**Kick-off: autonomous floor scrubber for a rental fleet**

A rental firm wants a driverless scrubber that washes hard floors, picks up its dirty water and wipes up remaining dust. Supermarkets and schools hire it by the week. Hirers are untrained, and the units come back scuffed, pulled about and half cleaned.

**Volume and cost:** 200 a year. Works cost at most 9,000 euros, with tooling repaid within two years.

**Work**
- At least 1,000 m² an hour in theory, and a dust-wiped path of at least 500 mm.
- 24 V supply, 750 W in work, 2.5 hours on a charge.
- Rated for a water load of 42 kg. At least 12 litres laid and recovered between fills.

**Size and mass**
- Passes a 700 mm door. At most 1,050 mm long and 1,050 mm high.
- At most 125 kg dry, for the van's tail lift.

**Driving**
- Climbs 5 percent ramps fully loaded with its tools up, and stands there without power.
- Stops before a downward stair edge at working speed, on a wet floor.
- One person can push a dead machine.

**Hard use**
- Wear parts that touch the floor are changed without tools.
- The depot changes a drive wheel without opening the machine.
- The locked cover withstands a 150 N pull.
- Wet floors, grit, mild detergent, and splash from below.

**Safety:** IEC 60335-2-72. After an emergency stop, no single fault may keep wheels or tools running.

**Interfaces**
- Operator controls are 22 mm devices to IEC 60947-5-1, as in the firm's spares.
- The waste hose has a 32 mm bore, to suit its drain fittings.

Materials, processes and suppliers are open.

**Design reasoning**

## What the numbers ask

The budget is 98 kg dry, so 140 kg with water. On a 5 percent ramp with 2 percent rolling resistance, the wheels must push 140 × 9.81 × 0.07 = 96 N.

At 1.2 m/s, 1,000 m²/h needs a scrubbed path of 232 mm. The battery must hold 750 × 2.5 = 1,875 Wh.

## Where the tools and wheels go

| Choice | Taken | Rejected, and why |
|---|---|---|
| Scrubbing | one 278 mm disc | Two discs add a 250 W motor: 2,048 Wh / 1,000 W = 2.0 h, under the 2.5 h asked |
| Pick-up | curved squeegee round the back of the disc | A straight 532 mm blade in the same place reaches 318 mm from the turning centre, but the disc sweeps out to 514 mm |
| Drive | two hub motors at the tail, casters at the nose | Two inboard gearmotors about 180 mm long leave 35 mm of the 395 mm between the wheel guards, where the vacuum motor and pump go |
| Water | two separate tanks side by side | One tank with a flexible bag saves room, but a torn bag mixes clean and dirty water |

The squeegee lies ahead of the drive wheels, so on straight runs the tyres stay off wet floor. A 560 mm mop pad follows behind them. Battery and brush sit at the nose and keep the casters loaded.

## Wheels that carry, drive and hold

| Axis | Needs | Has |
|---|---|---|
| Each drive wheel, ramp | 96 N × 0.125 m / 2 = 6.0 Nm | 8 Nm rated, 22 Nm peak |
| Each brake, same ramp | 69 N × 0.125 m / 2 = 4.3 Nm | 20 Nm |
| Brush | 0.4 × 212 N × 0.1 m = 8.5 Nm | 10 Nm rated, 25 Nm peak |
| Deck lift | about 15 kg, 147 N | 500 N |
| Mop lift | about 3 kg on the arms, 41 N at the rod | 500 N |

Each wheel turns on two 6004 bearings on a fixed C45 axle. With 70 kg on one wheel, the moment at the clamp is 690 N × 51 mm = 35 Nm. The flattened, bored section has about 517 mm³, which gives 68 MPa. A threefold shock gives 204 MPa, against a yield of about 340 MPa. That leaves out the notch where the flats end, 2 mm outside the clamp; fatigue there has to be worked out before release.

A block with four M8 screws clamps the axle from below, so the wheel is unbolted from outside. Its motor lead and brake cable still have to be undone inside the body. A lever at the tail lifts both brakes by cable for pushing.

## Lowering brush and squeegee together

Four parallel links of 170 mm keep the deck level through 70 mm of travel. The squeegee lands after 50 mm and the brush after 56 mm. The last 14 mm compress the actuator's spring: 14 × 8 N/mm = 112 N, on top of about 100 N of deck weight without the squeegee.

The squeegee swings 5° each way and floats 22 mm on an acetal collar round the brush shaft. It follows the floor on its own small casters and rollers.

The mop's arms turn 30° to reach a level floor. The holder then rocks flat, within a 20° range.

## Wear parts in a hirer's hands

- A push rod through the shroud throws the brush off its magnets.
- Two star knobs free the squeegee, and thumb screws free its blades. Each blade has four usable edges.
- Thumb screws also hold the squeegee's rollers and casters, where socket screws would ask for a key. Fingers reset a roller's height by the tall hexagon of its bush. With the deck down, the casters' screws have 54 mm of room above them.
- The mop pad peels off hook tape.
- The recovery tank's lid pulls out with its debris basket and float shut-off.

## Shapes that 200 a year can pay for

Injection tools for skins of this size would be spread over only 200 sets a year. The cost aim therefore leads to vacuum forming, laser-cut sheet and powder printing.

| Pieces | Material | Process and what it asks |
|---|---|---|
| Hood, front and rear shell | ABS, 4 mm | vacuum formed; 1.1° draft, openings cut afterwards |
| Base plate; posts and rails | S235; 6 mm plate, 25 × 2 tube | laser cut, sawn, welded; tabs in slots locate the lift tower and mop lugs |
| Tail skids | S235, 6 mm | laser cut, folded, welded under the base plate |
| Deck plate, cheeks, links | S235 | laser cut |
| Shelf, spill tray, electronics boxes | 5052-H32 | laser cut; tray and boxes folded |
| Yoke, straps, mop, most brackets | stainless 304 | mostly laser cut and folded |
| Shroud | stainless 304 | spun |
| Squeegee bar | 6063-T6 | ring-rolled, then milled |
| Rims, wheel covers, brush hub | 6061-T6 | turned |
| Tanks | HDPE, 5 mm | rotomoulded; grooved walls |
| Nozzle, inlet bend, air duct | PA12 | printed from powder |
| Collar, rollers, tank lid | acetal | turned |
| Skirt and blades | natural rubber, 3 mm | laser cut flat, then curved |

The tank grooves matter. A blocked 11 kPa vacuum loads a 350 × 244 mm wall with 0.94 kN; whether the grooved wall holds that is to be tested.

Brush and vacuum motors, the hub motors' stators and magnet rings, brakes, casters, actuators, brush, battery, pump, lidar, scanners and switches are bought.

## Power, stopping and hoses

A 25.6 V, 80 Ah battery stores 2,048 Wh. Two contactors in series feed the motor drivers, and two relays in series feed the other tools. Each stop channel opens one of each, so either channel alone stops wheels and tools and sets the brakes.

The nose drop sensors see the floor about 658 mm ahead of the trailing caster wheels. Stopping takes 1.2 m/s × 80 ms = 96 mm, plus 1.2² / (2 × 1.8) = 0.40 m at an assumed 1.8 m/s² on a wet floor.

Motor leads and brake cable leave through the hollow axle. Looms run under the shelf, and the hood's leads cross its hinge in a loop. Dirty water rises through a 32 mm hose and drains through another, clipped along the tail.

## Building it from the wheels up

1. Weld and coat the frame. Clamp on the wheels and bolt on the casters.
2. Hang the deck on its links, then fit the mop.
3. Fit the units on the base plate, then the shelf and electronics.
4. Slide on the shells.
5. Fit battery, spill tray, tanks and lid. The battery plug goes in last.
6. Hinge on the finished hood.

## Check against the brief

| Target | Verdict |
|---|---|
| 1,000 m²/h | 0.277 m × 1.2 m/s × 3,600 = 1,197; met only if the nose scanner's field allows at least 1.0 m/s, still to be worked out |
| Wiped path 500 mm | met: 560 mm |
| 24 V, 750 W, 2.5 h | 750 W missed at rated currents: (13 + 16) A × 24 V = 696 W for brush and vacuum, plus 65 W for computer, pump and brakes, make 761 W before the wheels drive. Brush or vacuum power must come down and all loads be summed; 2.5 h allows 2,048 / 2.5 = 819 W, to be tested |
| 42 kg water load | wheels and axles sized for it, save for fatigue at the axles' flats; whole machine to be tested |
| 12 litres per fill | about 15 litres before the full switch trips; to be tested |
| 700 mm door; length; height | met: 632 mm; about 910 mm over the drain hose, key out, which leaves 140 mm for the nose scanner; 941 mm |
| 125 kg dry | 98 kg budget; part weights so far point nearer 112 kg, and the ramp then needs 6.6 Nm per wheel; to be weighed |
| Ramp and holding | motors and brakes suffice; wet grip to be tested |
| Stair edge | about 0.5 m needed, 0.66 m seen; to be tested |
| Pushing by one person | brakes release without power; effort to be tested |
| Wear parts without tools | met for brush, blades, mop pad and the squeegee's rollers and casters; missed for tyres and front casters, which need tools; may the depot keep tools for tyres and front casters? |
| Wheel change | missed: the axle unclamps from below, but motor lead and brake cable end inside the body; a sealed plug and a cable coupling under the base plate must let both part from below; their hold and their room beside the exhaust hose have to be worked out |
| Locked cover, 150 N | strike at 150 N × 34 mm / 34.5 mm³ = 148 MPa, against a yield of about 210 MPa; lock and hood to be tested |
| Wet floors, grit, detergent, splash | not shown: splash plates and wheel wells are drawn, but the base plate's 150 × 190 mm window is open under the vacuum motor; a baffle there and the drivers' sealing have to be worked out, then spray-tested |
| IEC 60335-2-72 | open until the certified nose scanner is in the model; then to be tested |
| No single fault after a stop | two independent channels; to be tested |
| Controls | met for stop and start buttons and main switch, in 22.5 mm keyed holes; missed for the brake release, a flanged lever on two bolts; will the firm stock this one lever as a spare? |
| Waste hose | met: 32 mm bore |
| Works cost and tooling | not costed; formed skins, laser-cut sheet and printed ducts serve it; both sums are due before release, tooling over 400 machines |

Trade-offs I accept, save for the changes named:
- The central disc leaves about 177 mm unscrubbed beside a wall.
- At the pump's full 1.5 l/min, 15 litres last ten minutes. Long runs need sparing dosing or refills.
- After 10 mm of brush wear, the spring adds only 32 N.
- In a turn on the spot the squeegee reaches 472 mm of the disc's 514 mm, so the outer edge would stay wet. With the deck down, the controller therefore keeps the turning centre at least 200 mm from the middle of the drive axle. The disc then sweeps out to √(375² + 200²) + 139 = 564 mm, and the squeegee, even swung 5° the wrong way, reaches √(367² + 466²) = 593 mm. How dry it leaves such a turn has to be tested.
- The raised mop clears the floor by only 24 mm.
- The squeegee passes the front casters by an estimated 4 mm; what play and tolerances leave of it has to be worked out.
- There is no bumper, and the front scanners' fields meet only about 155 mm ahead of the nose. A bumper in the 140 mm left would stop it only from 0.58 m/s (0.58 × 0.08 + 0.58² / (2 × 1.8) = 0.14 m), too slow for 1,000 m²/h. Instead, a scanner certified to protect people must set the brakes from the middle of the nose; its field, room and price have to be worked out.
- The lidar's and camera's leads run in the open above the hood, where they can be snagged. They must get a guard along the bridge.
- With the hood open, the machine would fall over backward from an estimated 14°. Two skids, 30 mm off the floor and 326 mm behind the axle, catch it at about 5°, before the raised mop touches at about 6°. An assumed 500 N on one skid gives 500 × 76 / 240 = 158 MPa, against a yield of 235 MPa. At the foot of a 5 percent ramp they keep 30 − 326 × 0.05 = 14 mm; from about 9 percent they scrape.

I have still to put nose scanner, wheel plugs, cable couplings, lead guard, the base plate's baffle, the drivers' sealing and the cut in brush or vacuum power into the model that follows. They hold up its release, as do the axles' fatigue sum, the costing, and the firm's answers on depot tools and the release lever.

design.py (build123d, millimetres) builds the pieces and their assembly, and ends with product, the parts list, where each made piece names the folder of its shop programs. Its other words: bodies: what moves as one, the first standing still; joins: how the copies of a body hold; joints: a tree, each at 0 in the pose drawn; stops: copies that meet at the end of a range; loops: pins that close a linkage; followers: pushed along until they touch; rolls: how it runs on the floor; cables: drawn only; order: each copy with the way it comes from, and how far; show: about six seconds of the product at work; along: threaded on before the wire is fixed; carries: the load of its use; yearly: how many are made in a year; spec: the ratings, loads, sizes and flows of such a product; drives: what moves each axis; tools: tool points with their payload. Part 1 of 5:

FILE: design.py
"""Autonomous floor scrubber: hub motors at the tail, casters at the nose (-x), one disc brush, a squeegee and a dust-mop holder, all raised."""
import math
from contextlib import contextmanager
from functools import cache

from build123d import *


# Body
NOSE, TAIL, HALF = -574, 266, 316
NOSE_R, CORNER_R, TAIL_R, WAIST_R = 850, 90, 60, 400
SKIRT_Z, SEAM_Z, SEAM_X, SEAM_GAP = 164, 430, -178, 1
WALL, LIP_R, LIP_Z = 4, 20, 419
TAPER = 1.1  # both shells narrow from their seam, to leave their hollow forming tools
ARCH_R, ARCH_Z = 148, 146
STRIP_X, STRIP_Z, STRIP_H = (-430, 184), 316, 20
WINDOW_Z, GROOVE_H, GROOVE_LIP = 221, 44, 7
GROOVE_PATH = ((-592, -75), (-508, -274), (-290, -329))
LAMP_Z = 383
LAMP, FRONT_WINDOW, REAR_WINDOW = (-447, 229, LAMP_Z, STRIP_H), (-388, 206, WINDOW_Z, 38), (150, 187, WINDOW_Z, 44)  # ends on the side and on nose or tail, middle, height
SONAR_X, SONAR_Z, SONAR_CUT = -394, 398, (48, 25)
PORT_X, PORT_CUT = -312, (46, 17, 3)
SPEAKER_AT, FAN_AT, GRILLE_CUT = (-313, 240), (-235, 235), 2.5
SPEAKER_RINGS = ((7, 6), (14, 12), (21, 20))  # radius, holes
FAN_RINGS = ((28, 3, 20), (18, 3, 80), (9, 2, 50))  # radius, slots, first bridge
FAN_BRIDGE = 7
PANEL_HOLE, PANEL_KEY = 22.5, (3.2, 12.9)  # IEC 60947-5-1, 22 mm devices: the hole, and the width and reach of its key notch
TAIL_PANEL = {"Release body": (-90, 280), "Main switch": (90, 280), "Charge socket": (150, 280)}
RELEASE_PITCH, RELEASE_FLANGE = 56, 3  # two bolts take the lever's torque
DRAIN_HOLE, CLIP_Y, CLIP_Z, CLIP_REACH = 50, (50, -130), 343, 30  # the drain hose leaves by the tail and lies along it

# Hood
HOOD_Z, HOOD_INSET, SHOULDER_R = 432, 3.3, 36
HOOD_DRAFT = 1.1  # for a hollow forming tool
CROWN_Y = (90, 170, 250, 330)
CROWN = [(-580, 74, 440, 438, 434, 428, 416), (-552, 76, 537, 535, 527, 514, 496), (-482, 64, 593, 590, 580, 565, 543), (-390, 40, 638, 634, 622, 601, 571),
         (-285, 16, 686, 681, 665, 633, 587), (-175, 0, 717, 714, 700, 659, 594), (-60, 0, 728, 725, 709, 668, 600), (55, 0, 737, 734, 720, 677, 604),
         (170, 0, 748, 745, 733, 686, 606), (285, 0, 772, 770, 757, 698, 604)]  # x, how far the row's ends sweep back, then heights on the centre line and at CROWN_Y
BRIDGE_X, BRIDGE_Z, BRIDGE_H, BRIDGE_D, BRIDGE_T = -130, 719, 136, 100, 2
BRIDGE_TOP, BRIDGE_FOOT, BRIDGE_TOE = 70, 148, 168
BRIDGE_BOLTS = [(x, y) for x in (-32, 32) for y in (-160, 160)]
BOX_DROP, EYE_D, EYE_DROP = 84, 52, 41
PAD_L, PAD_W, PAD_Y, PAD_Z, PAD_DRAFT = 110, 34, 157, BRIDGE_Z - 2, 33
PAD_CORNER, PAD_R, PAD_BLEND = 14, 10, 8
BUTTON_X, BUTTON_Y, LAND_Z, LAND_D = 152, 72, 736, 55
GROMMET_X, GROMMET_Z, GROMMET_D = 6, 736, 18
LOCK_Z, LOCK_HOLE, LOCK_FLATS = 483, 19.2, 16.2  # the double-D hole of a 19 mm cam lock
PIN_DROP, PIN_L = 24, 16  # the hook takes its pin plumb under the barrel, so a pull on the hood cannot turn it
HINGE_Y, HINGE_PITCH, HINGE_X, HINGE_Z, HOOD_OPEN = 150, 36, TAIL + 5, 431, 70
LEAF_Z = (403, 459)
STAY_Y, STAY_FOOT, STAY_HEAD, STAY_PLATE_T = 285, (-215, 412), (90, 474), 6
HINGE_BAR = (480, 25, 10)

# Frame
BASE_Z, BASE_T = 133, 6
FLOOR_Z = BASE_Z + BASE_T
BASE_HALF = [(-122, 50), (-226, 50), (-226, 105), (-380, 105), (-420, 150), (-530, 150), (-530, 225), (-495, 262), (-305, 262), (-290, 295), (-260, 295), (-245, 262),
             (-150, 262), (-138, 205), (143, 205), (158, 290), (196, 290), (210, 262), (247, 225), (247, 34), (168, 34)]
TUBE, TUBE_WALL, RAIL_Y, RAIL_Z, RAIL_X = 25, 2, 185, 360, (-470, 240)
POST_X, CROSS_X = (-290, 140), (-457, -290, 227)
SHELF_Z, SHELF_T = RAIL_Z + TUBE, 3
TOP_Z = SHELF_Z + SHELF_T
SHELF_HALF = [(-548, 130), (-520, 235), (-465, 292), (-300, 292), (-285, 298), (205, 298), (205, 252), (176, 252), (176, 196), (248, 196)]  # notched under the tanks' outlets
BRACKET_REACH, SPACER_H = 24, 27
LUG_T, LUG_Y, LUG_H = 4, 13, 16
RIVET_NUT_D, ACCESS_D, WELD_NUT = 7, 10, (14, 6.5, 10.5)  # DIN 929 M8: across flats, height, pilot
TAB_L, TAB_PLAY = 20, 0.3  # what is welded on a plate stands in its slots
OPENING, OPENING_X = (320, 330), -5
HATCH_X, HATCH_Y, HATCH_T, HATCH_WALLS, GASKET_T = (-193, 176), 271, 2, (120, 14), 1.5  # middle lines of its walls; the front one's height, and the others'
SPILL_AT, SPILL_D = (111, 0), 16
HATCH_TOP = TOP_Z + GASKET_T + HATCH_T
HINGE_ANGLE = (45, 30, 5)  # steel angle: foot, upright, wall
GUARD_X, GUARD_T = (-146, 150), 1.5
MUDGUARD, MUDGUARD_W, MUDGUARD_T = [(-144, FLOOR_Z), (-144, 236), (-84, 296), (90, 296), (126, 268)], 100, 1  # its middle line, over the tyre
ROOF, ROOF_Y, ROOF_W, ROOF_T = [(172, BASE_Z - 1), (136, BASE_Z - 1), (136, 262), (243, 288)], 243, 86, 2  # foot, wall behind the tyre, and roof over a tail scanner
ROOF_BOLTS = [(163, -20), (163, 20)]
SKID_T, SKID_W, SKID_X, SKID_Y, SKID_Z = 6, 40, (206, 323), 60, 30  # from under the base plate to a leg behind the swinging mop, and the leg's height off the floor
SPLASH_X, SPLASH_Y, SPLASH_L, SPLASH_LOW, SPLASH_BOLTS = -83, 205, 84, 60, [(-32, -17), (32, -17)]  # clear of the swung squeegee's caster

# Wheels
TYRE_D, TYRE_W, TRACK = 250, 72, 508
AXLE_Z = TYRE_D / 2
RIM_D, RIM_BORE, RIM_W, COVER_D, COVER_PCD = 186, 154, 64, 192, 170
TYRE_BAND, TYRE_FIT = 2, 0.2  # the steel band that the rubber is bonded to, and its interference on the rim
CAP_D, CAP_Z = 148, 51
AXLE_D, SHANK_D, AXLE_FLATS, AXLE_END, FLATS_END, AXLE_BORE = 20, 19, 16, -116, -49, 11
SEAT_D, COLLAR_D, COLLAR_Z, LEAD_HOLE = 24, 26, (-18, -8), 7
AXLE_KEY = (8, 7, 28, 8)  # DIN 6885: width, height, length; its middle
BEARING_D, BEARING_W, SEAL_D = 42, 12, 35  # 6004
STATOR_D, STATOR_BORE, STACK = 139, 92, 28
CARRIER_T, CARRIER_WINDOW, CARRIER_D = 20, (32, 20), STATOR_BORE + 0.09  # shrunk into the stator
BRAKE_PCD, BRAKE_PIN, DISC_Z = 53, (4, 12), (24, 27)  # the disc floats on three pins, 2 clear of the cover
DISC_D, DISC_PLAY, DISC_FUNNEL = 112, 0.3, 5.6  # the brake's rim keeps the disc within its play of the centre, and the funnels catch a pin 1.2 off
BOWDEN_R, BOWDEN_ANGLE, BOWDEN_SLOT, BOWDEN_AT = 30, 40, (5, 21, -19.5), 24  # the release cable's two bends; its slot in the axle: width, length, middle; its radius at the brake
BOWDEN_FLOOR = 4  # the slot reaches this near the axis, and so opens into the bore
WAVE_GAP, HALL_ANGLES = 0.8, (140, 180, 220)  # three slots apart: 120 electrical degrees
BLOCK, BLOCK_Y, BLOCK_BOLTS = (70, 60, 30), 173, [(x, y) for x in (-23, 23) for y in (-16, 16)]
CLAMP_GAP = 0.2  # the block stands off the base plate, so that its screws squeeze the axle
CASTER_X, CASTER_Y, CASTER_D, TRAIL, CASTER_Z = -451, 200, 75, 27, 104
CASTER_PLATE, CASTER_BOLTS, CASTER_STUDS = (80, 72), [(x, y) for x in (-30, 30) for y in (-26, 26)], [(0, -15), (0, 15)]
CASTER_R, CASTER_BOSS, CASTER_FLANGE = 10, 46, 6

# Brush deck, raised
DECK_X, LIFT, STROKE = -375, 50, 70  # the squeegee lands after LIFT, and the brush after BRUSH_LOW; the rest of the stroke loads the brush and follows its wear
BRUSH_D, BRUSH_LOW, BRUSH_TOP, BRUSH_EYE = 278, 56, 102, 32
TROUGH, TROUGH_DEEP, WATER_HOLES = (73, 90, 94), 7, (179, 12, 8)  # in the brush's back: inner edge, lip, outer wall; circle, number and size of its holes
STUD_PCD, STUD_HOLE, STUD_HOLES, STUD_FUNNEL, MAGNET_PCD = 84, 11, 9, 22, 48
PILOT_L, PILOT_SEAT = 14, 8
SHROUD_R, SHROUD_T, SHROUD_Z, SHROUD_BEND, SHROUD_EYE = 135, 1.5, (92, 120), 4, 44
SKIRT_T, SKIRT_LOW, BAND_LOW, BAND_TOP, BAND_SCREW_Z = 3, 72, 105, 116, 110
BAND_SEAM, SKIRT_SEAM = 205, 25  # the rubber is butted at the back, under the unbroken band
BAND_ANGLES = range(BAND_SEAM + 30, BAND_SEAM + 360, 60)
FEED_AT = (-81, -22)  # over the trough
EJECT_AT, EJECT_D, EJECT_STROKE = (-102, 28), 12, 18
MOTOR_PCD, SHAFT_D, SHAFT_Z, HUB_D = 84, 16, (103, 128), 112
JOURNAL_D, YOKE_Z, YOKE_T, DECK_Z, DECK_T = 104, 122, 3, 147, 4
SWING, STOP_R, FLOAT = 5, 150, DECK_Z - YOKE_Z - YOKE_T  # the squeegee rides on its own wheels, up the collar
SPACER_D = 14
PLUNGER_X, PLUNGER_D = 125, 12  # its spring bears on the yoke over the middle of the blades
LINK, LINK_T, LINK_Y, PIVOT_Z = 170, 6, 80, (175, 265)
BUSH_FLANGE, PIVOT_L, MOP_PIVOT_L = 1, 8, 10  # the screws' shoulders are longer than the bushes, which takes up the weldments' scatter
THRUST_T = 1
LINK_GAP, MOP_GAP = ((shoulder - LINK_T - BUSH_FLANGE) / 2 for shoulder in (PIVOT_L, MOP_PIVOT_L))  # on each side of a bush
LINK_ANGLE = math.degrees(math.asin(LIFT / 2 / LINK))
LINK_SWEEP = LINK_ANGLE + math.degrees(math.asin((STROKE - LIFT / 2) / LINK))
PIVOT_X = DECK_X + LINK * math.cos(math.radians(LINK_ANGLE))
TOWER_X = -114
EYE_TOP, EYE_LOW = RAIL_Z - LUG_H, DECK_Z + DECK_T + LUG_H
ACTUATOR_L = EYE_TOP - EYE_LOW

# Squeegee
ARC_X, BAR_R, BAR_W, BAR_H, BAR_TOP, BAR_ANGLE = -430, 255, 22, 30, 108, 78.5
BLADE_T, BLADE_ANGLE, STRAP_T, STRAP_ANGLE, STRAP_Z, STRAP_SCREW_Z = 3, 81.5, 1.5, 80, (68, 105), 84
FLARE_AT, FLARE_R, FLARE_TURN, FLARE_L = 72, 20, 36, 28  # the front blade turns out to the rear one: it shuts the channel and passes the casters
FRONT_BITE, REAR_BITE = 1.5, 3  # the blades reach below the wheels, and bend over on the floor
FRONT_SCREWS, REAR_SCREWS, HANGER = (20, 65), (22.5, 62.5), 58  # degrees from the middle, each way
ROLLER_ANGLE, ROLLER_D, ROLLER_W, ROLLER_T, ROLLER_GAP, ROLLER_DISH = 77, 26, 8, 3, 1, (18, 1)
ECCENTRIC, ROLLER_BORE = 2.5, 12  # a roller runs on an eccentric bush, which sets the height of the squeegee's end
SHIMS, SHIM_T = 3, 1  # over each small caster: they set the pitch, and come out as the blades wear
ROLLER_FEET = [(10, -12), (22, -15)]  # along the bar, and out from the bracket's leg
THROAT, NOZZLE_PITCH, HOSE_D, HOSE_OD = (16, 44), 68, 32, 40
TRAILER_AT, TRAILER_D, TRAILER_TRAIL, TRAILER_TURN = (-186, 210), 44, 17, -80
TRAILER_BOLTS = [(x, y) for x in (-16, 16) for y in (-13, 13)]

# Mop, raised
MOP_AT, MOP_TILT, MOP_L, MOP_W, MOP_H, MOP_T, MOP_LIP = (260, 71), 40, 580, 112, 20, 1.5, 14
MOP_PIVOT, MOP_TUBE, MOP_TUBE_AT = (140, 115), (20, 2), (35, -5)
MOP_HINGE, MOP_ROCK, MOP_FLOAT = (22, 14), 20, 10  # the holder rocks flat on the floor, and the spring tube follows a dip
MOP_PLATE_T, MOP_ARM_Y, WIRE_D, WIRE_REACH, WIRE_LEG, WIRE_BEND = 3, 100, 5, 308, 90, 14
MOP_BOLTS = [(x, y) for x in (-34, 34) for y in (-274, -212, 212, 274)]

# Tanks, supply and control
TANK, TANK_R, TANK_WALL, TANK_X, TANK_Y = (350, 268, 256), 30, 5, -13, 134
RIB_X, RIB_Z, RIB_W, RIB_DEEP, RIB_DRAFT, RIB_R, GUTTER_W = (-86, -16, 54, 124), (110, 180), 24, 10, 25, 6, 30  # grooves carry the vacuum; the straps lie in the outer two
LEDGE, LEDGE_R, LEDGE_FOOT_R, OUTLET_AT = (181, 256, 74), 20, 8, (85, 30)  # the outlets' face, width and height; an outlet, outward and up
TANK_RAISE, BED_X, BED = 12, (-125, -51, 19, 89), (480, 20)  # the floor lies on rubber strips, above the outlet's lip; the ledge is its sump
NECK_X, NECK_D, NECK_H, MOUTH_D = 19, 168, 8, 140
LID_D, LID_T, LID_SPIGOT, LID_PORTS = 156, 5, (132, 16), {"Inlet": (-14, -28), "Air": (14, 28)}  # the air leaves near the middle, where water surges least
VAC_X, VAC_Y, VAC_Z, VAC_PCD, VAC_T, VAC_TUBE, EXHAUST_AT = -70, 114, 235, 110, 3, 30, (54, 46)  # the exhaust: inward of the axis, and behind the face
PORT_AT = {"Level": (-126, 75), "Vent": (-126, 0)}  # in the tanks' tops
DUCT_PORT, LEVEL_PORT, VENT_D, DUCT_RISE, DUCT_FALL, DUCT_BEND, DUCT_DIP, DUCT_DROP = 40, 24, 3, 26, 19, 18, 20, 57
DRAIN_PORT, FEED_PORT, DRAIN_FALL, DRAIN_ELBOW = 36, 20, 30, (14, 32)
FULL_AT, EMPTY_AT, BALL_D, BALL_RISE = 55, 218, 50, 50  # the switches' floats, below the tank's top; the shut-off ball
STRAP_X, STRAP_FOOT, STRAP_POST = (TANK_X + RIB_X[0], TANK_X + RIB_X[-1]), 283, 20  # the feet stand on spacers outside the spill tray
BATTERY, BATTERY_X, TRAY_T, BATTERY_PLUG = (205, 270, 185), -365, 2, (70, 120)  # on the nose, to keep the casters loaded; its plug, across and up
FUSE_AT, FUSE_PITCH = (-495, -103), 72
BOX, BOX_AT, BOX_T, BOX_FEET, BOX_WAY = (260, 112, 90), (-366, 205), 2, [(-60, 20), (60, 20)], (102, -25)
BOARD, BOARD_T, BOARD_AT, BOARD_HOLES, STANDOFF_H = (200, 100), 2, (-24, 0), [(x, y) for x in (-95, 95) for y in (-45, 45)], 10  # in its box
SCANNERS, SCANNER_Z, SCANNER_D = ((-492, 254, -90), (203, 245, -90)), 206, 70  # x, y, and the way to its foot on the far side
DROP_TILT, EDGE_TILT, DROP_FEET = 15, 25, [(16, 0), (34, 0)]
DROP_SENSORS = {"drop": (-518, 168, -13), "side": (-480, 253, -90), "tail": (232, 232, 205)}  # x, y and turn; each sees the floor outside the tyres' track
UNITS = {"Wheel driver": ([(-370, 205)], 118), "Tool driver": ([(-203, 204)], 100), "Contactor": ([(-200, -222), (-200, -165)], 64), "Precharge resistor": ([(-200, -120)], 60),
         "Converter": ([(-362, -235)], 96), "Charge diode": ([(-362, -162)], 70),  # the dry bays, at the front
         "Pump": ([(146, -120)], 118), "Water valve": ([(158, -62)], 80)}  # places, and pitch of the two screws

SIDES = (-1, 1)
CUT = Mode.SUBTRACT


def sin(a):
    return math.sin(math.radians(a))


def cos(a):
    return math.cos(math.radians(a))


def tan(a):
    return math.tan(math.radians(a))


def ring_of(pcd, count, start=0):
    return [(pcd / 2 * cos(start + 360 * k / count), pcd / 2 * sin(start + 360 * k / count)) for k in range(count)]


def both_ways(angles):
    return [s * a for a in angles for s in SIDES]


def mirrored(half):
    return [*half, *((x, -y) for x, y in half[::-1])]


# Features, added to the part that is being built
def boss(d, z0, z1, at=((0, 0),), on=Plane.XY, mode=Mode.ADD):
    with BuildSketch(on.offset(z0)) as s:
        with Locations(*at):
            Circle(d / 2)
    extrude(s.sketch, z1 - z0, mode=mode)


def holes(d, at=((0, 0),), z0=-500, z1=500, on=Plane.XY):
    boss(d, z0, z1, at, on, CUT)


def pad(length, width, z0, z1, r=0, at=((0, 0),), on=Plane.XY, mode=Mode.ADD):
    """A block with upright corners of radius r; a slot if r is half its width."""
    with BuildSketch(on.offset(z0)) as s:
        with Locations(*at):
            if 2 * r == min(length, width):
                SlotOverall(max(length, width), 2 * r, rotation=90 * (width > length))
            elif r:
                RectangleRounded(length, width, r)
            else:
                Rectangle(length, width)
    extrude(s.sketch, z1 - z0, mode=mode)


def outline(corners, z0, z1, r=0, on=Plane.XY, mode=Mode.ADD):
    with BuildSketch(on.offset(z0)) as s:
        Polygon(*corners, align=None)
        if r:
            fillet(s.vertices(), r)
    extrude(s.sketch, z1 - z0, dir=on.z_dir, mode=mode)


def turned(*profile, at=(0, 0, 0), mode=Mode.ADD):
    """A profile of (radius, z) revolved about an upright axis."""
    with BuildSketch(Plane(at, x_dir=(1, 0, 0), z_dir=(0, -1, 0))) as s:
        Polygon(*profile, align=None)
    revolve(s.sketch, Axis(at, (0, 0, 1)), mode=mode)


def folded(t, r, width, *middle, on=Plane.XZ):
    """Sheet t thick along a middle line, with bends of inner radius r."""
    with BuildSketch(on) as s:
        with BuildLine():
            FilletPolyline(*middle, radius=r + t / 2)
        trace(line_width=t)
    extrude(s.sketch, width / 2, both=True)


def rolled(r0, t, z0, z1, start, sweep):
    with BuildSketch(Plane.XZ.rotated((0, 0, start))) as s:
        with Locations((r0, z0)):
            Rectangle(t, z1 - z0, align=Align.MIN)
    revolve(s.sketch, Axis.Z, sweep)


def radial(angle, z, r=0):
    """A plane that faces outward at that angle round the z axis."""
    return Plane((r * cos(angle), r * sin(angle), z), x_dir=(-sin(angle), cos(angle), 0), z_dir=(cos(angle), sin(angle), 0))


def keyed_hole(face):
    """The notch lies toward the face's x."""
    width, reach = PANEL_KEY
    holes(PANEL_HOLE, z0=-12, z1=5, on=face)
    pad(reach, width, -12, 5, at=[(reach / 2, 0)], on=face, mode=CUT)


def slots(t, spots):
    """For the tabs of plates t thick that stand along x."""
    pad(TAB_L + TAB_PLAY, t + TAB_PLAY, -500, 500, at=spots, mode=CUT)


def hexagon(flats, z0, z1, mode=Mode.ADD):
    with BuildSketch(Plane.XY.offset(z0)) as s:
        RegularPolygon(flats / 2, 6, major_radius=False)
    extrude(s.sketch, z1 - z0, mode=mode)


# Places on the skin; each plane lies on the outer face (or inset from it) and looks outward
def facing(origin, angle, lean=0):
    return Plane(origin, x_dir=(-sin(angle), cos(angle), 0), z_dir=(cos(angle) * cos(lean), sin(angle) * cos(lean), sin(lean)))


def on_side(x, z, side=-1, inset=0, lean=0):
    return facing((x, side * (HALF - inset - abs(x - SEAM_X) * tan(TAPER)), z), side * (90 + math.copysign(TAPER, SEAM_X - x)), lean)


def on_nose(y, z, inset=0, lean=0):
    angle = 180 - math.degrees(math.asin(y / (NOSE_R - inset)))
    return facing((NOSE + NOSE_R + (NOSE_R - inset) * cos(angle), y, z), angle, lean)


def on_tail(y, z, inset=0, lean=0):
    return facing((TAIL - inset, y, z), 0, lean)


def routed(x, z, side=-1):
    """On a side wall, but parallel to the opposite one, on which the shell lies while it is cut."""
    return facing(on_side(x, z, side).origin, side * (90 - math.copysign(TAPER, SEAM_X - x)))


def hood_inset(z):
    return HOOD_INSET + (z - HOOD_Z) * tan(HOOD_DRAFT)


LOCK_FACE = on_nose(0, LOCK_Z, hood_inset(LOCK_Z), HOOD_DRAFT)
STAY_FACE = on_side(*STAY_HEAD, 1, hood_inset(STAY_HEAD[1]), HOOD_DRAFT)
LEAF_FACES = [[on_tail(s * HINGE_Y, LEAF_Z[0]), on_tail(s * HINGE_Y, LEAF_Z[1], hood_inset(LEAF_Z[1]), HOOD_DRAFT)] for s in SIDES]
LEAF_HOLES = [(s * HINGE_PITCH / 2, 0) for s in SIDES]
SONAR_FACES = [on_nose(0, SONAR_Z), *(on_side(SONAR_X, SONAR_Z, s) for s in SIDES)]
LOW_Z = FLOOR_Z + SPACER_H
UPPER_BRACKETS = {"front": [*(on_nose(s * 105, TOP_Z, WALL + 0.3) for s in SIDES), *(on_side(-260, TOP_Z, s, WALL) for s in SIDES)],
                  "rear": [on_side(x, TOP_Z, s, WALL) for x in (-140, 170) for s in SIDES]}
LOWER_BRACKETS = {"front": [on_side(-275, LOW_Z, s, WALL) for s in SIDES], "rear": [on_side(178, LOW_Z, s, WALL) for s in SIDES]}


def bracket_bolts(faces):
    return [(p.X, p.Y) for f in faces for p in [f.offset(-BRACKET_REACH).origin]]


def about(centre, spots, turn=0):
    return [(centre[0] + x * cos(turn) - y * sin(turn), centre[1] + x * sin(turn) + y * cos(turn)) for x, y in spots]


def ears(pitch):
    return [(-pitch / 2, 0), (pitch / 2, 0)]


# Hole patterns that two pieces share
SCANNER_SEATS = [((x, s * y), s * turn) for x, y, turn in SCANNERS for s in SIDES]
SCANNER_FEET, SCANNER_BOLTS = [(60, -16), (60, 16)], [(0, -18), (0, 18)]
BASE_M4 = [p for at, turn in SCANNER_SEATS for p in about(at, SCANNER_FEET, turn)] + [p for places, pitch in UNITS.values() for at in places for p in about(at, ears(pitch))]
BASE_M4 += [p for x, y, turn in DROP_SENSORS.values() for s in SIDES for p in about((x, s * y), DROP_FEET, s * turn)]
BASE_M4 += [p for s in SIDES for p in about((0, s * ROOF_Y), ROOF_BOLTS)]
BASE_M4 += [p for s in SIDES for p in about((SPLASH_X, s * SPLASH_Y), SPLASH_BOLTS, 90 - 90 * s)]
BASE_M6 = [(VAC_X - 22, VAC_Y + s * 45) for s in SIDES]
AXLE_BOLTS = [p for s in SIDES for p in about((0, s * BLOCK_Y), BLOCK_BOLTS)]
CASTER_TOPS = [p for s in SIDES for p in about((CASTER_X, s * CASTER_Y), CASTER_STUDS)]
LOW_BOLTS = bracket_bolts(sum(LOWER_BRACKETS.values(), []))
BOX_SEATS = [((BOX_AT[0], s * BOX_AT[1]), 90 + 90 * s) for s in SIDES]  # the control board's, and the computer's
BOX_SCREWS = [p for at, turn in BOX_SEATS for p in about(at, BOX_FEET, turn)]
RAIL_SCREWS = [*about((BOX_AT[0], -BOX_FEET[0][1]), BOX_FEET), (-212, 0), (203, 0)]
RAIL_ACCESS = [(CASTER_X, 0), *((SCANNERS[1][0] + along, 0) for _, along in SCANNER_FEET)]  # for a driver, to the screws under the rail
CROSS_SCREWS = [(0, -HINGE_Y), (0, 0), (0, HINGE_Y)]
HINGE_SCREWS = [(CROSS_X[2], s * HINGE_Y) for s in SIDES]
STRIKE_X, STRIKE_T = -536, 3
STRIKE_BOLTS = [(STRIKE_X + 20, s * 9) for s in SIDES]
BATTERY_FOOT = BATTERY[0] / 2 + 19
BATTERY_BOLTS, FUSE_BOLTS = about((BATTERY_X, 0), ears(2 * BATTERY_FOOT)), about(FUSE_AT, ears(FUSE_PITCH), 90)
OUTLET_X, OUTLET_Y, OUTLET_Z = TANK_X + LEDGE[0], TANK_Y + OUTLET_AT[0], HATCH_TOP + OUTLET_AT[1]
STAY_BOLTS = [(STAY_FOOT[0] + s * 12, STAY_Y - 26) for s in SIDES]
STRAP_BOLTS, HATCH_BOLTS = ([(x, s * y) for x in STRAP_X for s in SIDES] for y in (STRAP_FOOT, 225))
TOWER_TABS, CHEEK_TABS = (PIVOT_X + 6, TOWER_X - 30), (-36, 78)
MOP_LUG_Y = MOP_ARM_Y + MOP_GAP + BUSH_FLANGE + LINK_T / 2


def drain_line(x):
    """Where the falling drain hose is at that x."""
    return x, OUTLET_Y, OUTLET_Z - (x - OUTLET_X - DRAIN_ELBOW[0]) * tan(DRAIN_FALL)


DRAIN_FACE, CLIP_FACES = on_tail(OUTLET_Y, round(drain_line(TAIL - WALL / 2)[2])), [on_tail(y, CLIP_Z) for y in CLIP_Y]
RELEASE_FACE, *KEYED_FACES = (on_tail(y, z) for y, z in TAIL_PANEL.values())


# ---------------------------------------------------------------- skin
@cache
def plan(inset):
    """The body seen from above, inset from the shells' outer face."""
    r, waist = NOSE_R - inset, HALF - inset
    x = NOSE + NOSE_R - math.sqrt(r ** 2 - (waist - 7) ** 2)
    rear = waist - (TAIL - inset - SEAM_X) * tan(TAPER)
    for _ in range(3):
        front = waist - (SEAM_X - x) * tan(TAPER)
        x = NOSE + NOSE_R - math.sqrt(r ** 2 - front ** 2)
    with BuildSketch() as s:
        with BuildLine():
            ThreePointArc((x, -front), (NOSE + inset, 0), (x, front))
            Polyline(*mirrored([(x, front), (SEAM_X, waist), (TAIL - inset, rear)]))
        make_face()
        for corner_x, radius in ((TAIL - inset, TAIL_R), (x, CORNER_R), (SEAM_X, WAIST_R)):
            fillet([v for v in s.vertices() if abs(v.X - corner_x) < 0.01], radius - inset)
    return s.sketch.face()


def band(outer, inner, z0, z1):
    return Solid.extrude(Pos(Z=z0) * Face(plan(outer).outer_wire(), [plan(inner).outer_wire()]), (0, 0, z1 - z0))


def groove(inset):
    """The scoop that lets a corner scanner look along both walls."""
    with BuildLine() as path:
        FilletPolyline(*((x, y, WINDOW_Z) for x, y in GROOVE_PATH), radius=70)
    way = path.wire().tangent_at(0)
    with BuildSketch(Plane(path.wire() @ 0, x_dir=(way.Y, -way.X, 0), z_dir=way)) as s:
        with Locations((40, 0)):
            RectangleRounded(80 + 2 * inset, GROOVE_H + 2 * inset, 20 + inset)
    return Solid.sweep(s.sketch.face(), path.wire())


@cache
def body_form(inset, z0, z1):
    """The blue body as a solid, with its rolled-in top edge and its two scoops."""
    with BuildPart() as p:
        extrude(Pos(Z=z0) * plan(inset), LIP_Z + LIP_R - inset - z0, dir=(0, 0, 1))
        fillet(p.faces().sort_by(Axis.Z)[-1].edges(), LIP_R - inset)
        plain = p.part.shell()
        add([groove(inset), groove(inset).mirror(Plane.XZ)], mode=CUT)
        fillet([e for e in p.edges() if abs(e.center().Z - WINDOW_Z) < GROOVE_H and e.bounding_box().size.Z <= GROOVE_H + 2 * inset + 1
                and all(plain.distance_to(e @ u) < 0.01 for u in (0.2, 0.5, 0.8))], GROOVE_LIP - inset)
        split(bisect_by=Plane.XY.offset(z1), keep=Keep.BOTTOM)
    return p.part.solid()


def strip_cut(end, side):
    """Face and length of the light strip's slot in the front (-1) or rear shell; it runs out through the seam."""
    x0, x1 = sorted((STRIP_X[end > 0], SEAM_X - end * 10))
    return routed((x0 + x1) / 2, STRIP_Z, side), x1 - x0


def corner_slot(side, x, y, z, height):
    """Face, length and depth of the slot from the side that opens a corner."""
    far = TAIL + 2 + height / 2 if x > 0 else NOSE + 22 - height / 2
    face = routed((x + far) / 2, z, side)
    return face, abs(far - x), round(-face.to_local_coords(corner_end(side, x, y, z, height).origin).Z, 1)


def corner_end(side, x, y, z, height):
    """Face of the hole in nose or tail that gives that opening its other round end."""
    return facing((TAIL if x > 0 else NOSE + 26, side * (y + height / 2), z), 180 * (x < 0))


def corner_opening(side, opening, grow=0, mode=CUT):
    height, (face, length, depth) = opening[3] + 2 * grow, corner_slot(side, *opening)
    pad(length + 2 * grow, height, -depth, 8, height / 2, on=face, mode=mode)
    boss(height, -40, 8, on=corner_end(side, *opening), mode=mode)


def fan_slots():
    return [(r, start + 360 * k / n + gap, 360 / n - 2 * gap) for r, n, start in FAN_RINGS for gap in [math.degrees(FAN_BRIDGE / 2 / r)] for k in range(n)]


SPEAKER_HOLES = [(0, 0), *(p for r, n in SPEAKER_RINGS for p in ring_of(2 * r, n))]


def make_front_shell():
    with BuildPart() as p:
        add(body_form(0, SKIRT_Z, SEAM_Z))
        add(body_form(WALL, SKIRT_Z - 2, SEAM_Z + 2), mode=CUT)
        split(bisect_by=Plane.YZ.offset(SEAM_X - SEAM_GAP / 2), keep=Keep.BOTTOM)
        for side in SIDES:
            face, length = strip_cut(-1, side)
            pad(length, STRIP_H, -16, 12, 3, on=face, mode=CUT)
            corner_opening(side, LAMP)
            corner_opening(side, FRONT_WINDOW)
        for face in (SONAR_FACES[0], *(routed(SONAR_X, SONAR_Z, s) for s in SIDES)):
            pad(*SONAR_CUT, -12, 5, SONAR_CUT[1] / 2, on=face, mode=CUT)
        pad(*PORT_CUT[:2], -12, 5, PORT_CUT[2], on=routed(PORT_X, SONAR_Z), mode=CUT)
        holes(GRILLE_CUT, SPEAKER_HOLES, -12, 5, routed(*SPEAKER_AT))
        with BuildSketch(routed(*FAN_AT).offset(5)):
            Circle(GRILLE_CUT / 2)
            for r, start, sweep in fan_slots():
                SlotArc(Edge.make_circle(r, start_angle=start, end_angle=start + sweep), GRILLE_CUT)
        extrude(amount=-17, mode=CUT)
    return p.part


def make_rear_shell():
    with BuildPart() as p:
        add(body_form(0, SKIRT_Z, SEAM_Z))
        add(body_form(WALL, SKIRT_Z - 2, SEAM_Z + 2), mode=CUT)
        split(bisect_by=Plane.YZ.offset(SEAM_X + SEAM_GAP / 2), keep=Keep.TOP)
        for side in SIDES:
            face, length = strip_cut(1, side)
            pad(length, STRIP_H, -16, 12, 3, on=face, mode=CUT)
            holes(2 * ARCH_R, z0=-16, z1=12, on=routed(0, ARCH_Z, side))
            corner_opening(side, REAR_WINDOW)
        for face in KEYED_FACES:
            keyed_hole(face)
        holes(PANEL_HOLE, z0=-12, z1=5, on=RELEASE_FACE)
        holes(5.5, ears(RELEASE_PITCH), -12, 5, RELEASE_FACE)
        holes(DRAIN_HOLE, z0=-12, z1=5, on=DRAIN_FACE)
        for face in CLIP_FACES:
            holes(5.5, z0=-12, z1=5, on=face)
        for low, _ in LEAF_FACES:
            holes(5.5, LEAF_HOLES, -12, 5, low)
    return p.part


@cache
def crown(inset):
    """All that lies under the hood's top, lofted through CROWN."""
    across = (*(-y for y in CROWN_Y[::-1]), 0, *CROWN_Y)
    rows = [Wire([Edge.make_spline([(x + sweep * (y / across[0]) ** 2, y, z) for y, z in zip(across, (*zs[:0:-1], *zs))], parameters=list(across))]) for x, sweep, *zs in CROWN]
    top, steps = Shell.make_loft(rows).face(), [k / 30 for k in range(31)]
    down = math.copysign(inset, top.normal_at(0.5, 0.5).Z)
    skin = Face.make_surface_from_array_of_points([[top.position_at(u, v) - top.normal_at(u, v) * down for u in steps] for v in steps], tol=0.05)
    return Solid.extrude(skin, (0, 0, -600))


LANDS = [(BUTTON_X, -BUTTON_Y, LAND_Z, LAND_D), (BUTTON_X, BUTTON_Y, LAND_Z, LAND_D), (GROMMET_X, 0, GROMMET_Z, 34)]


@cache
def hood_form(inset, z0):
    """The hood as a solid: upright walls, the crown, a rounded shoulder, two wells for the buttons, and level pads for grommet and bridge."""
    with BuildPart() as p:
        extrude(Pos(Z=z0) * plan(hood_inset(z0) + inset), 800 - z0, dir=(0, 0, 1))
        draft(p.faces().sort_by(Axis.Z)[1:-1], Plane.XY.offset(z0), HOOD_DRAFT)
        add(crown(inset), mode=Mode.INTERSECT)
        fillet(max(p.faces(), key=lambda f: f.area * (f.center().Z > 620)).edges(), SHOULDER_R - inset)
        for x, y, z, d in LANDS[:2]:
            r = d / 2 + inset * tan(22.5)
            with BuildPart(mode=CUT):
                turned((0, z - inset), (r, z - inset), (r + 30, z - inset + 30), (0, z - inset + 30), at=(x, y, 0))
                fillet(faces().sort_by(Axis.Z)[0].edges(), 5 + inset)
            fillet([e for e in p.edges(Select.NEW) if e.bounding_box().min.Z > z - inset + 1], 2 * WALL - inset)
        x, y, z, d = LANDS[2]
        r = d / 2 - inset * tan(7.5)
        turned((0, z - inset), (r, z - inset), (r + 12 / tan(15), z - inset - 12), (0, z - inset - 12), at=(x, y, 0))
        for s in SIDES:
            with BuildPart():
                less = inset * tan(45 - PAD_DRAFT / 2)
                with BuildSketch(Plane((BRIDGE_X, s * PAD_Y, PAD_Z - inset), x_dir=(1, 0, 0), z_dir=(0, 0, -1))):
                    RectangleRounded(PAD_L - 2 * less, PAD_W - 2 * less, PAD_CORNER - less)
                extrude(amount=42, taper=-PAD_DRAFT)
                fillet(faces().sort_by(Axis.Z)[-1].edges(), PAD_R - inset)
            fillet(p.edges(Select.NEW), PAD_BLEND + inset)
    return p.part.solid()


def hood_holes():
    """Face, places and size of each drilled hole in the hood."""
    level = lambda x, y, z: Plane((x, y, z))
    return [(level(BRIDGE_X, 0, PAD_Z), BRIDGE_BOLTS, 5.5), *((level(x, y, z), [(0, 0)], d) for (x, y, z, _), d in zip(LANDS, (PANEL_HOLE, PANEL_HOLE, GROMMET_D))),
            (LOCK_FACE, [(0, 0)], LOCK_FLATS - 0.2), *((up, LEAF_HOLES, 5.5) for _, up in LEAF_FACES)]


def make_hood():
    with BuildPart() as p:
        add(hood_form(0, HOOD_Z))
        add(hood_form(WALL, HOOD_Z - 2), mode=CUT)
        for face, spots, d in hood_holes():
            holes(d, spots, -12, 5, face)
        for x, y, z, _ in LANDS[:2]:
            keyed_hole(Plane((x, y, z)))
        with BuildSketch(LOCK_FACE.offset(5)):
            Circle(LOCK_HOLE / 2)
            Rectangle(LOCK_FLATS, LOCK_HOLE + 2, mode=Mode.INTERSECT)
        extrude(amount=-17, mode=CUT)
    return p.part


def make_hood_seal():
    with BuildPart() as p:
        add(band(HOOD_INSET, HOOD_INSET + WALL + 1, SEAM_Z - 0.4, HOOD_Z))  # as moulded; the shut hood squeezes it
    return p.part


def strip_span(end):
    return sorted((STRIP_X[end > 0] - end * 0.6, SEAM_X + end * SEAM_GAP))


def diffuser(end):
    x0, x1 = strip_span(end)
    with BuildPart() as p:
        pad(x1 - x0, STRIP_H - 0.4, -WALL, 0, 3)
    return p.part


def light_bar(end):
    x0, x1 = strip_span(end)
    with BuildPart() as p:
        pad(x1 - x0 - 14, STRIP_H + 12, -WALL - 7, -WALL, 2)
    return p.part


def make_front_diffuser():
    return diffuser(-1)


def make_rear_diffuser():
    return diffuser(1)


def make_front_light_bar():
    return light_bar(-1)


def make_rear_light_bar():
    return light_bar(1)


def corner_band(outer, inner, grow):
    with BuildPart() as p:
        corner_opening(-1, (*LAMP[:2], 0, STRIP_H), grow, Mode.ADD)
        add(band(outer, inner, -20, 20), mode=Mode.INTERSECT)
    return p.part


def make_corner_diffuser():
    return corner_band(0, WALL, -0.3)


def make_corner_light():
    with BuildPart() as p:
        add(band(WALL + 0.05, WALL + 5, -14, 14))
        pad(LAMP[0] + 6 - NOSE, HALF - LAMP[1] + 6, -20, 20, at=[((NOSE + LAMP[0] + 6) / 2, (6 - LAMP[1] - HALF) / 2)], mode=Mode.INTERSECT)
    return p.part


def make_sonar():
    with BuildPart() as p:
        pad(54, 31, 0, 2.5, 15.5)
        fillet(p.faces().sort_by(Axis.Z)[-1].edges(), 1.2)
        pad(SONAR_CUT[0] - 0.8, SONAR_CUT[1] - 0.5, -16, 0, SONAR_CUT[1] / 2 - 0.25)
        holes(19, ears(25), 1.3, 3)
        boss(16, 1.3, 2.3, ears(25))
    return p.part


def make_data_socket():
    with BuildPart() as p:
        pad(51, 22, 0, 1.5, 1.5)
        pad(PORT_CUT[0] - 0.8, PORT_CUT[1] - 0.5, -24, 0, PORT_CUT[2])
        pad(12, 7, -14, 2, at=[(s * 12, 2) for s in SIDES], mode=CUT)  # RJ45, IEC 60603-7
        pad(6, 4, -14, 2, at=[(s * 12, -3) for s in SIDES], mode=CUT)
        corners = [(x * 22.5, y * 8) for x in SIDES for y in SIDES]
        boss(4, 1.5, 2.7, corners)  # the screws of its face plate
        pad(2.6, 0.6, 2, 3, at=corners, mode=CUT)
    return p.part


def make_speaker():
    with BuildPart() as p:
        turned((23, 0), (28, 0), (28, -4), (16, -12), (16, -19), (0, -19), (0, -8), (9, -9))
    return p.part


def make_fan():
    with BuildPart() as p:
        pad(70, 70, -20, 0, 5)
        holes(64)
        boss(26, -20, -3)
        pad(68, 3, -20, -17)
        pad(3, 68, -20, -17)
        with Locations((0, 0, -10)), PolarLocations(21, 7):
            Box(19, 13, 1, rotation=(35, 0, 0))
    return p.part


def make_shell_bracket():
    """On a face of the skin: its foot reaches inward and its tab is bonded to the wall."""
    with BuildPart() as p:
        folded(2, 2, 40, (-1, 28), (-1, 1), (-BRACKET_REACH - 8, 1), on=Plane.ZY)
        holes(6.4, [(0, -BRACKET_REACH)], on=Plane.XZ)
    return p.part


def bridge_leg(z, inset):
    """Half width of the bridge at a height over its feet, inset from the legs' middle line."""
    slope = (BRIDGE_FOOT - BRIDGE_TOP) / (BRIDGE_H - BRIDGE_T)
    return BRIDGE_FOOT - (z - BRIDGE_T / 2) * slope - inset * math.hypot(1, slope)


def make_bridge():
    half = [(BRIDGE_TOE, BRIDGE_T / 2), (BRIDGE_FOOT, BRIDGE_T / 2), (BRIDGE_TOP, BRIDGE_H - BRIDGE_T / 2)]
    with BuildPart() as p:
        folded(BRIDGE_T, 2, BRIDGE_D, *half, *((-y, z) for y, z in half[::-1]), on=Plane.YZ)
        holes(5.5, BRIDGE_BOLTS)
        holes(6.6)
        holes(4.2, [(0, -40), (0, 40)])  # for the lidar's dowels
    return p.part


def make_foot_gasket():
    with BuildPart() as p:
        pad(BRIDGE_D - 2, 16, PAD_Z - BRIDGE_Z, 0, 2, [(0, BRIDGE_BOLTS[1][1])])
        holes(5.5, BRIDGE_BOLTS)
    return p.part


def make_bridge_box():
    low, high, x = BRIDGE_H - BOX_DROP, BRIDGE_H - BRIDGE_T, (BRIDGE_D - BRIDGE_T) / 2
    foot, knee, head = bridge_leg(low + 5, BRIDGE_T / 2), low + 5, bridge_leg(high, BRIDGE_T / 2)
    with BuildPart() as p:
        folded(BRIDGE_T, 2, 2 * foot, (-x, high), (-x, low + BRIDGE_T / 2), (x, low + BRIDGE_T / 2), (x, high))
        half = [(foot, low - 1), (foot, knee), (bridge_leg(high - 1.5, BRIDGE_T / 2), high - 1.5), (head - 1.5, high)]
        outline([*half, *((-y, z) for y, z in half[::-1])], -60, 60, on=Plane.YZ, mode=Mode.INTERSECT)
        holes(EYE_D, [(0, BRIDGE_H - EYE_DROP)], -60, 0, Plane.YZ)
        holes(20)  # way for the key to the lidar's screw
        pad(70, 62, 0, 60, 4, [(0, BRIDGE_H - EYE_DROP)], Plane.YZ, CUT)  # the camera goes in here
    return p.part


def make_camera():
    with BuildPart() as p:
        turned((0, 0), (12, -0.5), (20, -3), (22, -1), (EYE_D / 2 - 0.2, -1), (EYE_D / 2 - 0.2, -BRIDGE_T), (0, -BRIDGE_T - 2))
        pad(64, 56, -BRIDGE_T - 26, -BRIDGE_T, 5)
    return p.part


def make_lidar_base():
    with BuildPart() as p:
        turned((0, 0), (51.5, 0), (52.5, 1), (52.5, 20), (0, 20))
        boss(11, 50, 63, [(0, 12)], Plane.YZ)
        boss(4, -2, 0, [(0, -40), (0, 40)])
        holes(6, z0=0, z1=12)
    return p.part


def make_lidar_window():
    with BuildPart() as p:
        boss(104, 20, 68)
    return p.part


def make_lidar_cap():
    with BuildPart() as p:
        turned((0, 68), (52.5, 68), (52.5, 81), (49, 85), (0, 86))
        with Locations((0, 0, 84)), PolarLocations(47, 48):
            Box(14, 2.4, 14, mode=CUT)
    return p.part


def panel_device(length):
    """Neck, key and body of a 22 mm device behind its panel."""
    boss(22, -16, 0)
    pad(3, PANEL_KEY[0] - 0.2, 0.5 - WALL, 0, at=[(PANEL_KEY[1] - 1.7, 0)])
    boss(19, -length, -16)


def make_stop_base():
    with BuildPart() as p:
        turned((0, 0), (25, 0), (25, 1.2), (17, 2), (16, 3), (0, 3))
        panel_device(50)
    return p.part


def make_stop_head():
    with BuildPart() as p:
        turned((0, 3), (16, 3), (16.5, 12), (20, 14), (20, 17), (17, 19), (0, 20))
    return p.part


def make_start_button():
    with BuildPart() as p:
        turned((0, 0), (21, 0), (20, 2), (15, 2), (15, 1), (14, 1), (13, 2.5), (0, 3))
        panel_device(36)
    return p.part


def make_main_switch():
    with BuildPart() as p:
        boss(32, 0, 5)
        pad(8, 28, 5, 18, 4)
        panel_device(45)
    return p.part


def make_charge_socket():
    with BuildPart() as p:
        boss(32, 0, 8)
        panel_device(34)
        holes(3, ring_of(11, 4, 45), -6, 9)
    return p.part


def make_release_body():
    with BuildPart() as p:
        pad(RELEASE_PITCH + 18, 36, 0, RELEASE_FLANGE, 18)
        boss(36, 0, 6)
        boss(22, -60, 0)
        holes(10.1, z0=-20)
        holes(5.5, ears(RELEASE_PITCH))
    return p.part


def make_release_lever():
    """Hanging down, the brakes work; a quarter turn pulls both cables and stays there."""
    with BuildPart() as p:
        boss(10, -19, 8)
        pad(20, 110, 8, 20, 10, [(0, -45)])
    return p.part


def make_drain_valve():
    """In its clip, at the hose's end."""
    with BuildPart() as p:
        axis = Plane((0, 0, CLIP_REACH), x_dir=(0, 1, 0), z_dir=(1, 0, 0))
        boss(HOSE_OD, -35, 35, on=axis)
        boss(HOSE_D, 35, 60, on=axis)
        boss(14, CLIP_REACH + 15, CLIP_REACH + 26, [(-22, 0)])
        pad(12, 56, CLIP_REACH + 26, CLIP_REACH + 32, 6, [(-22, 16)])
        holes(HOSE_D - 4, z0=-18, on=axis)
        holes(HOSE_D - 4, z1=-26, on=axis)
    return p.part


def make_hose_clip():
    with BuildPart() as p:
        pad(16, 24, 0, CLIP_REACH - 16)
        boss(HOSE_OD + 5, -8, 8, [(0, CLIP_REACH)], Plane.YZ)
        holes(HOSE_OD, [(0, CLIP_REACH)], on=Plane.YZ)
        pad(20, HOSE_OD - 1.4, CLIP_REACH, 80, mode=CUT)
        holes(5.5)
        holes(10.5, z0=5, z1=CLIP_REACH)
    return p.part


def panel_nut(d, flats):
    with BuildPart() as p:
        hexagon(flats, 0, 5)
        holes(d)
    return p.part


def grommet(d, grip, bore):
    r = d / 2
    with BuildPart() as p:
        turned((bore / 2, -grip - 3), (r - 0.5, -grip - 3), (r + 0.8, -grip), (r, -grip), (r, 0), (r + 3, 0), (r + 1, 3), (bore / 2, 4))
    return p.part


def make_lock_body():
    with BuildPart() as p:
        turned((0, -18), (9.5, -18), (9.5, 0), (17, 0), (16.5, 1.5), (10, 4), (0, 4))
        holes(13.1)
        pad(4, 20, -18, 0, at=ears(LOCK_FLATS - 0.2 + 4), mode=CUT)
        outline([(-2, 2), (-2, -8.6), (-8.6, -2), (-8.6, 2)], -18, -15, mode=CUT)
    return p.part


def make_lock_barrel():
    r, root = PIN_DROP + 8.3, 30
    with BuildPart() as p:
        boss(13, -18.2, 4.5)
        with BuildSketch(Plane.XY.offset(-21)):
            SlotCenterPoint((r / 2 * cos(root), r / 2 * sin(root)), (0, 0), 12)
            SlotArc(CenterArc((0, 0), r, root, -48, mode=Mode.PRIVATE), 8)
        extrude(amount=2.8)
        pad(2, 8, -12, 5, mode=CUT)
    return p.part


def key_blade():
    pad(2, 7.9, -12, 9)


def make_key():
    with BuildPart() as p:
        key_blade()
        pad(24, 22, -2.5, 2.5, 4, [(20, 0)], Plane.ZY)
        holes(4, [(24, -6)], on=Plane.ZY)
    return p.part

def make_key_ring():
    with BuildPart() as p:
        Torus(12, 0.7, rotation=(90, 0, 0))
    return p.part


def make_spare_key():
    """Hangs from the hole in its bow."""
    with BuildPart() as p:
        pad(20, 24, -2, 2, 4, [(0, -7)])
        outline([(-4, -18), (4, -18), (4, -40), (0, -46), (-4, -42)], -1, 1)
        holes(4.5)
    return p.part


def hinge_leaf(face, knuckles, pin):
    """A leaf on its face, with its knuckles on the hood's axis."""
    axis = Plane((HINGE_X, face.origin.Y, HINGE_Z), x_dir=(1, 0, 0), z_dir=(0, 1, 0))
    reach = HINGE_Z - face.origin.Z
    local = Plane(face.to_local_coords(axis.origin), x_dir=(0, 1, 0), z_dir=(1, 0, 0))
    with BuildPart() as p:
        pad(60, abs(reach) + 6, 0, 2.5, 3, [(0, reach / 2 - math.copysign(9.5, reach))])
        for x0, x1 in knuckles:
            outline([(-math.copysign(9, reach), -local.origin.Z + h) for h in (0, 2.5)] + [(0, 2), (0, -2)], x0, x1, on=local)
            boss(10, x0, x1, on=local)
        if pin:
            boss(5, -30, 30, on=local)
        else:
            holes(5.1, on=local)
        holes(5.5, LEAF_HOLES, -1, 4)
    return p.part


def make_body_leaf():
    return hinge_leaf(LEAF_FACES[0][0], ((-30, -12.2), (12.2, 30)), True)


def make_hood_leaf():
    return hinge_leaf(LEAF_FACES[0][1], ((-12, 12),), False)


HINGE_BAR_HOLES = [p for s in SIDES for p in about((s * HINGE_Y, 0), LEAF_HOLES)]
HINGE_FOOT_HOLE, HINGE_TAPS = [(0, TAIL - WALL - CROSS_X[2])], about((0, LEAF_Z[0] - TOP_Z), LEAF_HOLES)


def make_hinge_bar():  # spreads the hinges' load to the hood's corners
    with BuildPart() as p:
        pad(*HINGE_BAR[:2], -HINGE_BAR[2] / 2, HINGE_BAR[2] / 2)
        holes(5, HINGE_BAR_HOLES)
    return p.part


def make_hinge_bracket():  # carries a hinge on the frame, through the rear shell
    foot, upright, t = HINGE_ANGLE
    with BuildPart() as p:
        outline([(0, 0), (foot, 0), (foot, t), (t, t), (t, upright), (0, upright)], -30, 30, on=Plane.YZ)
        holes(7, HINGE_FOOT_HOLE)
        holes(5, HINGE_TAPS, -t - 1, 1, Plane.XZ)
    return p.part


def make_stay_plate():
    with BuildPart() as p:
        pad(70, 50, 0, STAY_PLATE_T, 6)
        holes(6)
    return p.part


def stay_length(opened):
    x, z = STAY_BALL.X - HINGE_X, STAY_BALL.Z - HINGE_Z
    return math.dist(STAY_FOOT, (HINGE_X + x * cos(opened) + z * sin(opened), HINGE_Z - x * sin(opened) + z * cos(opened)))


STAY_STUD = (STAY_FACE.origin.Y - STAY_Y) / STAY_FACE.z_dir.Y
STAY_BALL = STAY_FACE.offset(-STAY_STUD).origin
STAY_STROKE = stay_length(HOOD_OPEN) - stay_length(0)


def make_stay_tube():
    with BuildPart() as p:
        pad(18, 40, -3, 3, 9, [(0, 11)], Plane.XZ)
        boss(18, 28, 62 + STAY_STROKE)
        holes(8.1, on=Plane.XZ)
        holes(14.1, z0=34, z1=48 + STAY_STROKE)
        holes(8.1, z0=34)
    return p.part


def make_stay_rod():
    with BuildPart() as p:
        boss(14, 38, 48)
        boss(8, 48, stay_length(0) - 7)
        with Locations((0, 0, stay_length(0))):
            Sphere(8.5)
            Sphere(5.05, mode=CUT)
        holes(8, [(0, stay_length(0))], -20, 0, Plane.XZ)
    return p.part


def make_ball_stud():
    with BuildPart() as p:
        boss(6, -STAY_STUD, -WALL - 0.5)
        hexagon(10, -WALL - STAY_PLATE_T - 2.8, -WALL - STAY_PLATE_T)
        with Locations((0, 0, -STAY_STUD)):
            Sphere(5)
    return p.part


def make_stay_bracket():
    h = STAY_FOOT[1] - TOP_Z
    with BuildPart() as p:
        folded(3, 3, 40, (-33, 1.5), (-PIVOT_L / 2 - 1.5, 1.5), (-PIVOT_L / 2 - 1.5, h + 12), on=Plane.YZ)
        outline([(-20, -1), (20, -1), (20, 14), (9, h + 12), (-9, h + 12), (-20, 14)], -50, 50, on=Plane.XZ, mode=Mode.INTERSECT)
        holes(6.4, [(0, h)], on=Plane.XZ)
        holes(5.5, about((-STAY_FOOT[0], -STAY_Y), STAY_BOLTS))
    return p.part


def make_strike():
    t, h = STRIKE_T, LOCK_Z - PIN_DROP - TOP_Z
    with BuildPart() as p:
        folded(t, t, 34, (30, t / 2), (0, t / 2), (0, h + 10))
        holes(6.4, [(0, h)], on=Plane.YZ)
        holes(5.5, about((-STRIKE_X, 0), STRIKE_BOLTS), -1, 5)
    return p.part


BASE_WINDOW = (150, 190, (15, 0))  # for the vacuum motor's air and the wheels' leads


def make_base_plate():
    with BuildPart() as p:
        outline(mirrored(BASE_HALF), BASE_Z, FLOOR_Z, 6)
        pad(*BASE_WINDOW[:2], 0, 200, 15, BASE_WINDOW[2:], mode=CUT)
        holes(9, CASTER_TOPS)
        holes(WELD_NUT[2], AXLE_BOLTS)
        slots(BASE_T, [(x, s * (LINK_Y - BASE_T / 2)) for x in TOWER_TABS for s in SIDES])  # the tower's legs lie against the outer flanks
        slots(LINK_T, [(MOP_PIVOT[0], s * MOP_LUG_Y) for s in SIDES])
        holes(5.5, LOW_BOLTS)
        holes(4, BASE_M4)
        holes(6, BASE_M6)
    return p.part


def square_tube(x0, x1, pilots=(), access=()):
    with BuildPart() as p:
        pad(TUBE, TUBE, x0, x1, 3, on=Plane.YZ)
        pad(TUBE - 2 * TUBE_WALL, TUBE - 2 * TUBE_WALL, x0, x1, 3 - TUBE_WALL, on=Plane.YZ, mode=CUT)
        if pilots:
            holes(RIVET_NUT_D, pilots, 0, TUBE)
        if access:
            holes(ACCESS_D, access)
    return p.part


CROSS_HALF = RAIL_Y - TUBE / 2
CROSS_PILOTS = [(y, 0) for _, y in CROSS_SCREWS]


def make_post():
    return square_tube(0, RAIL_Z - FLOOR_Z)
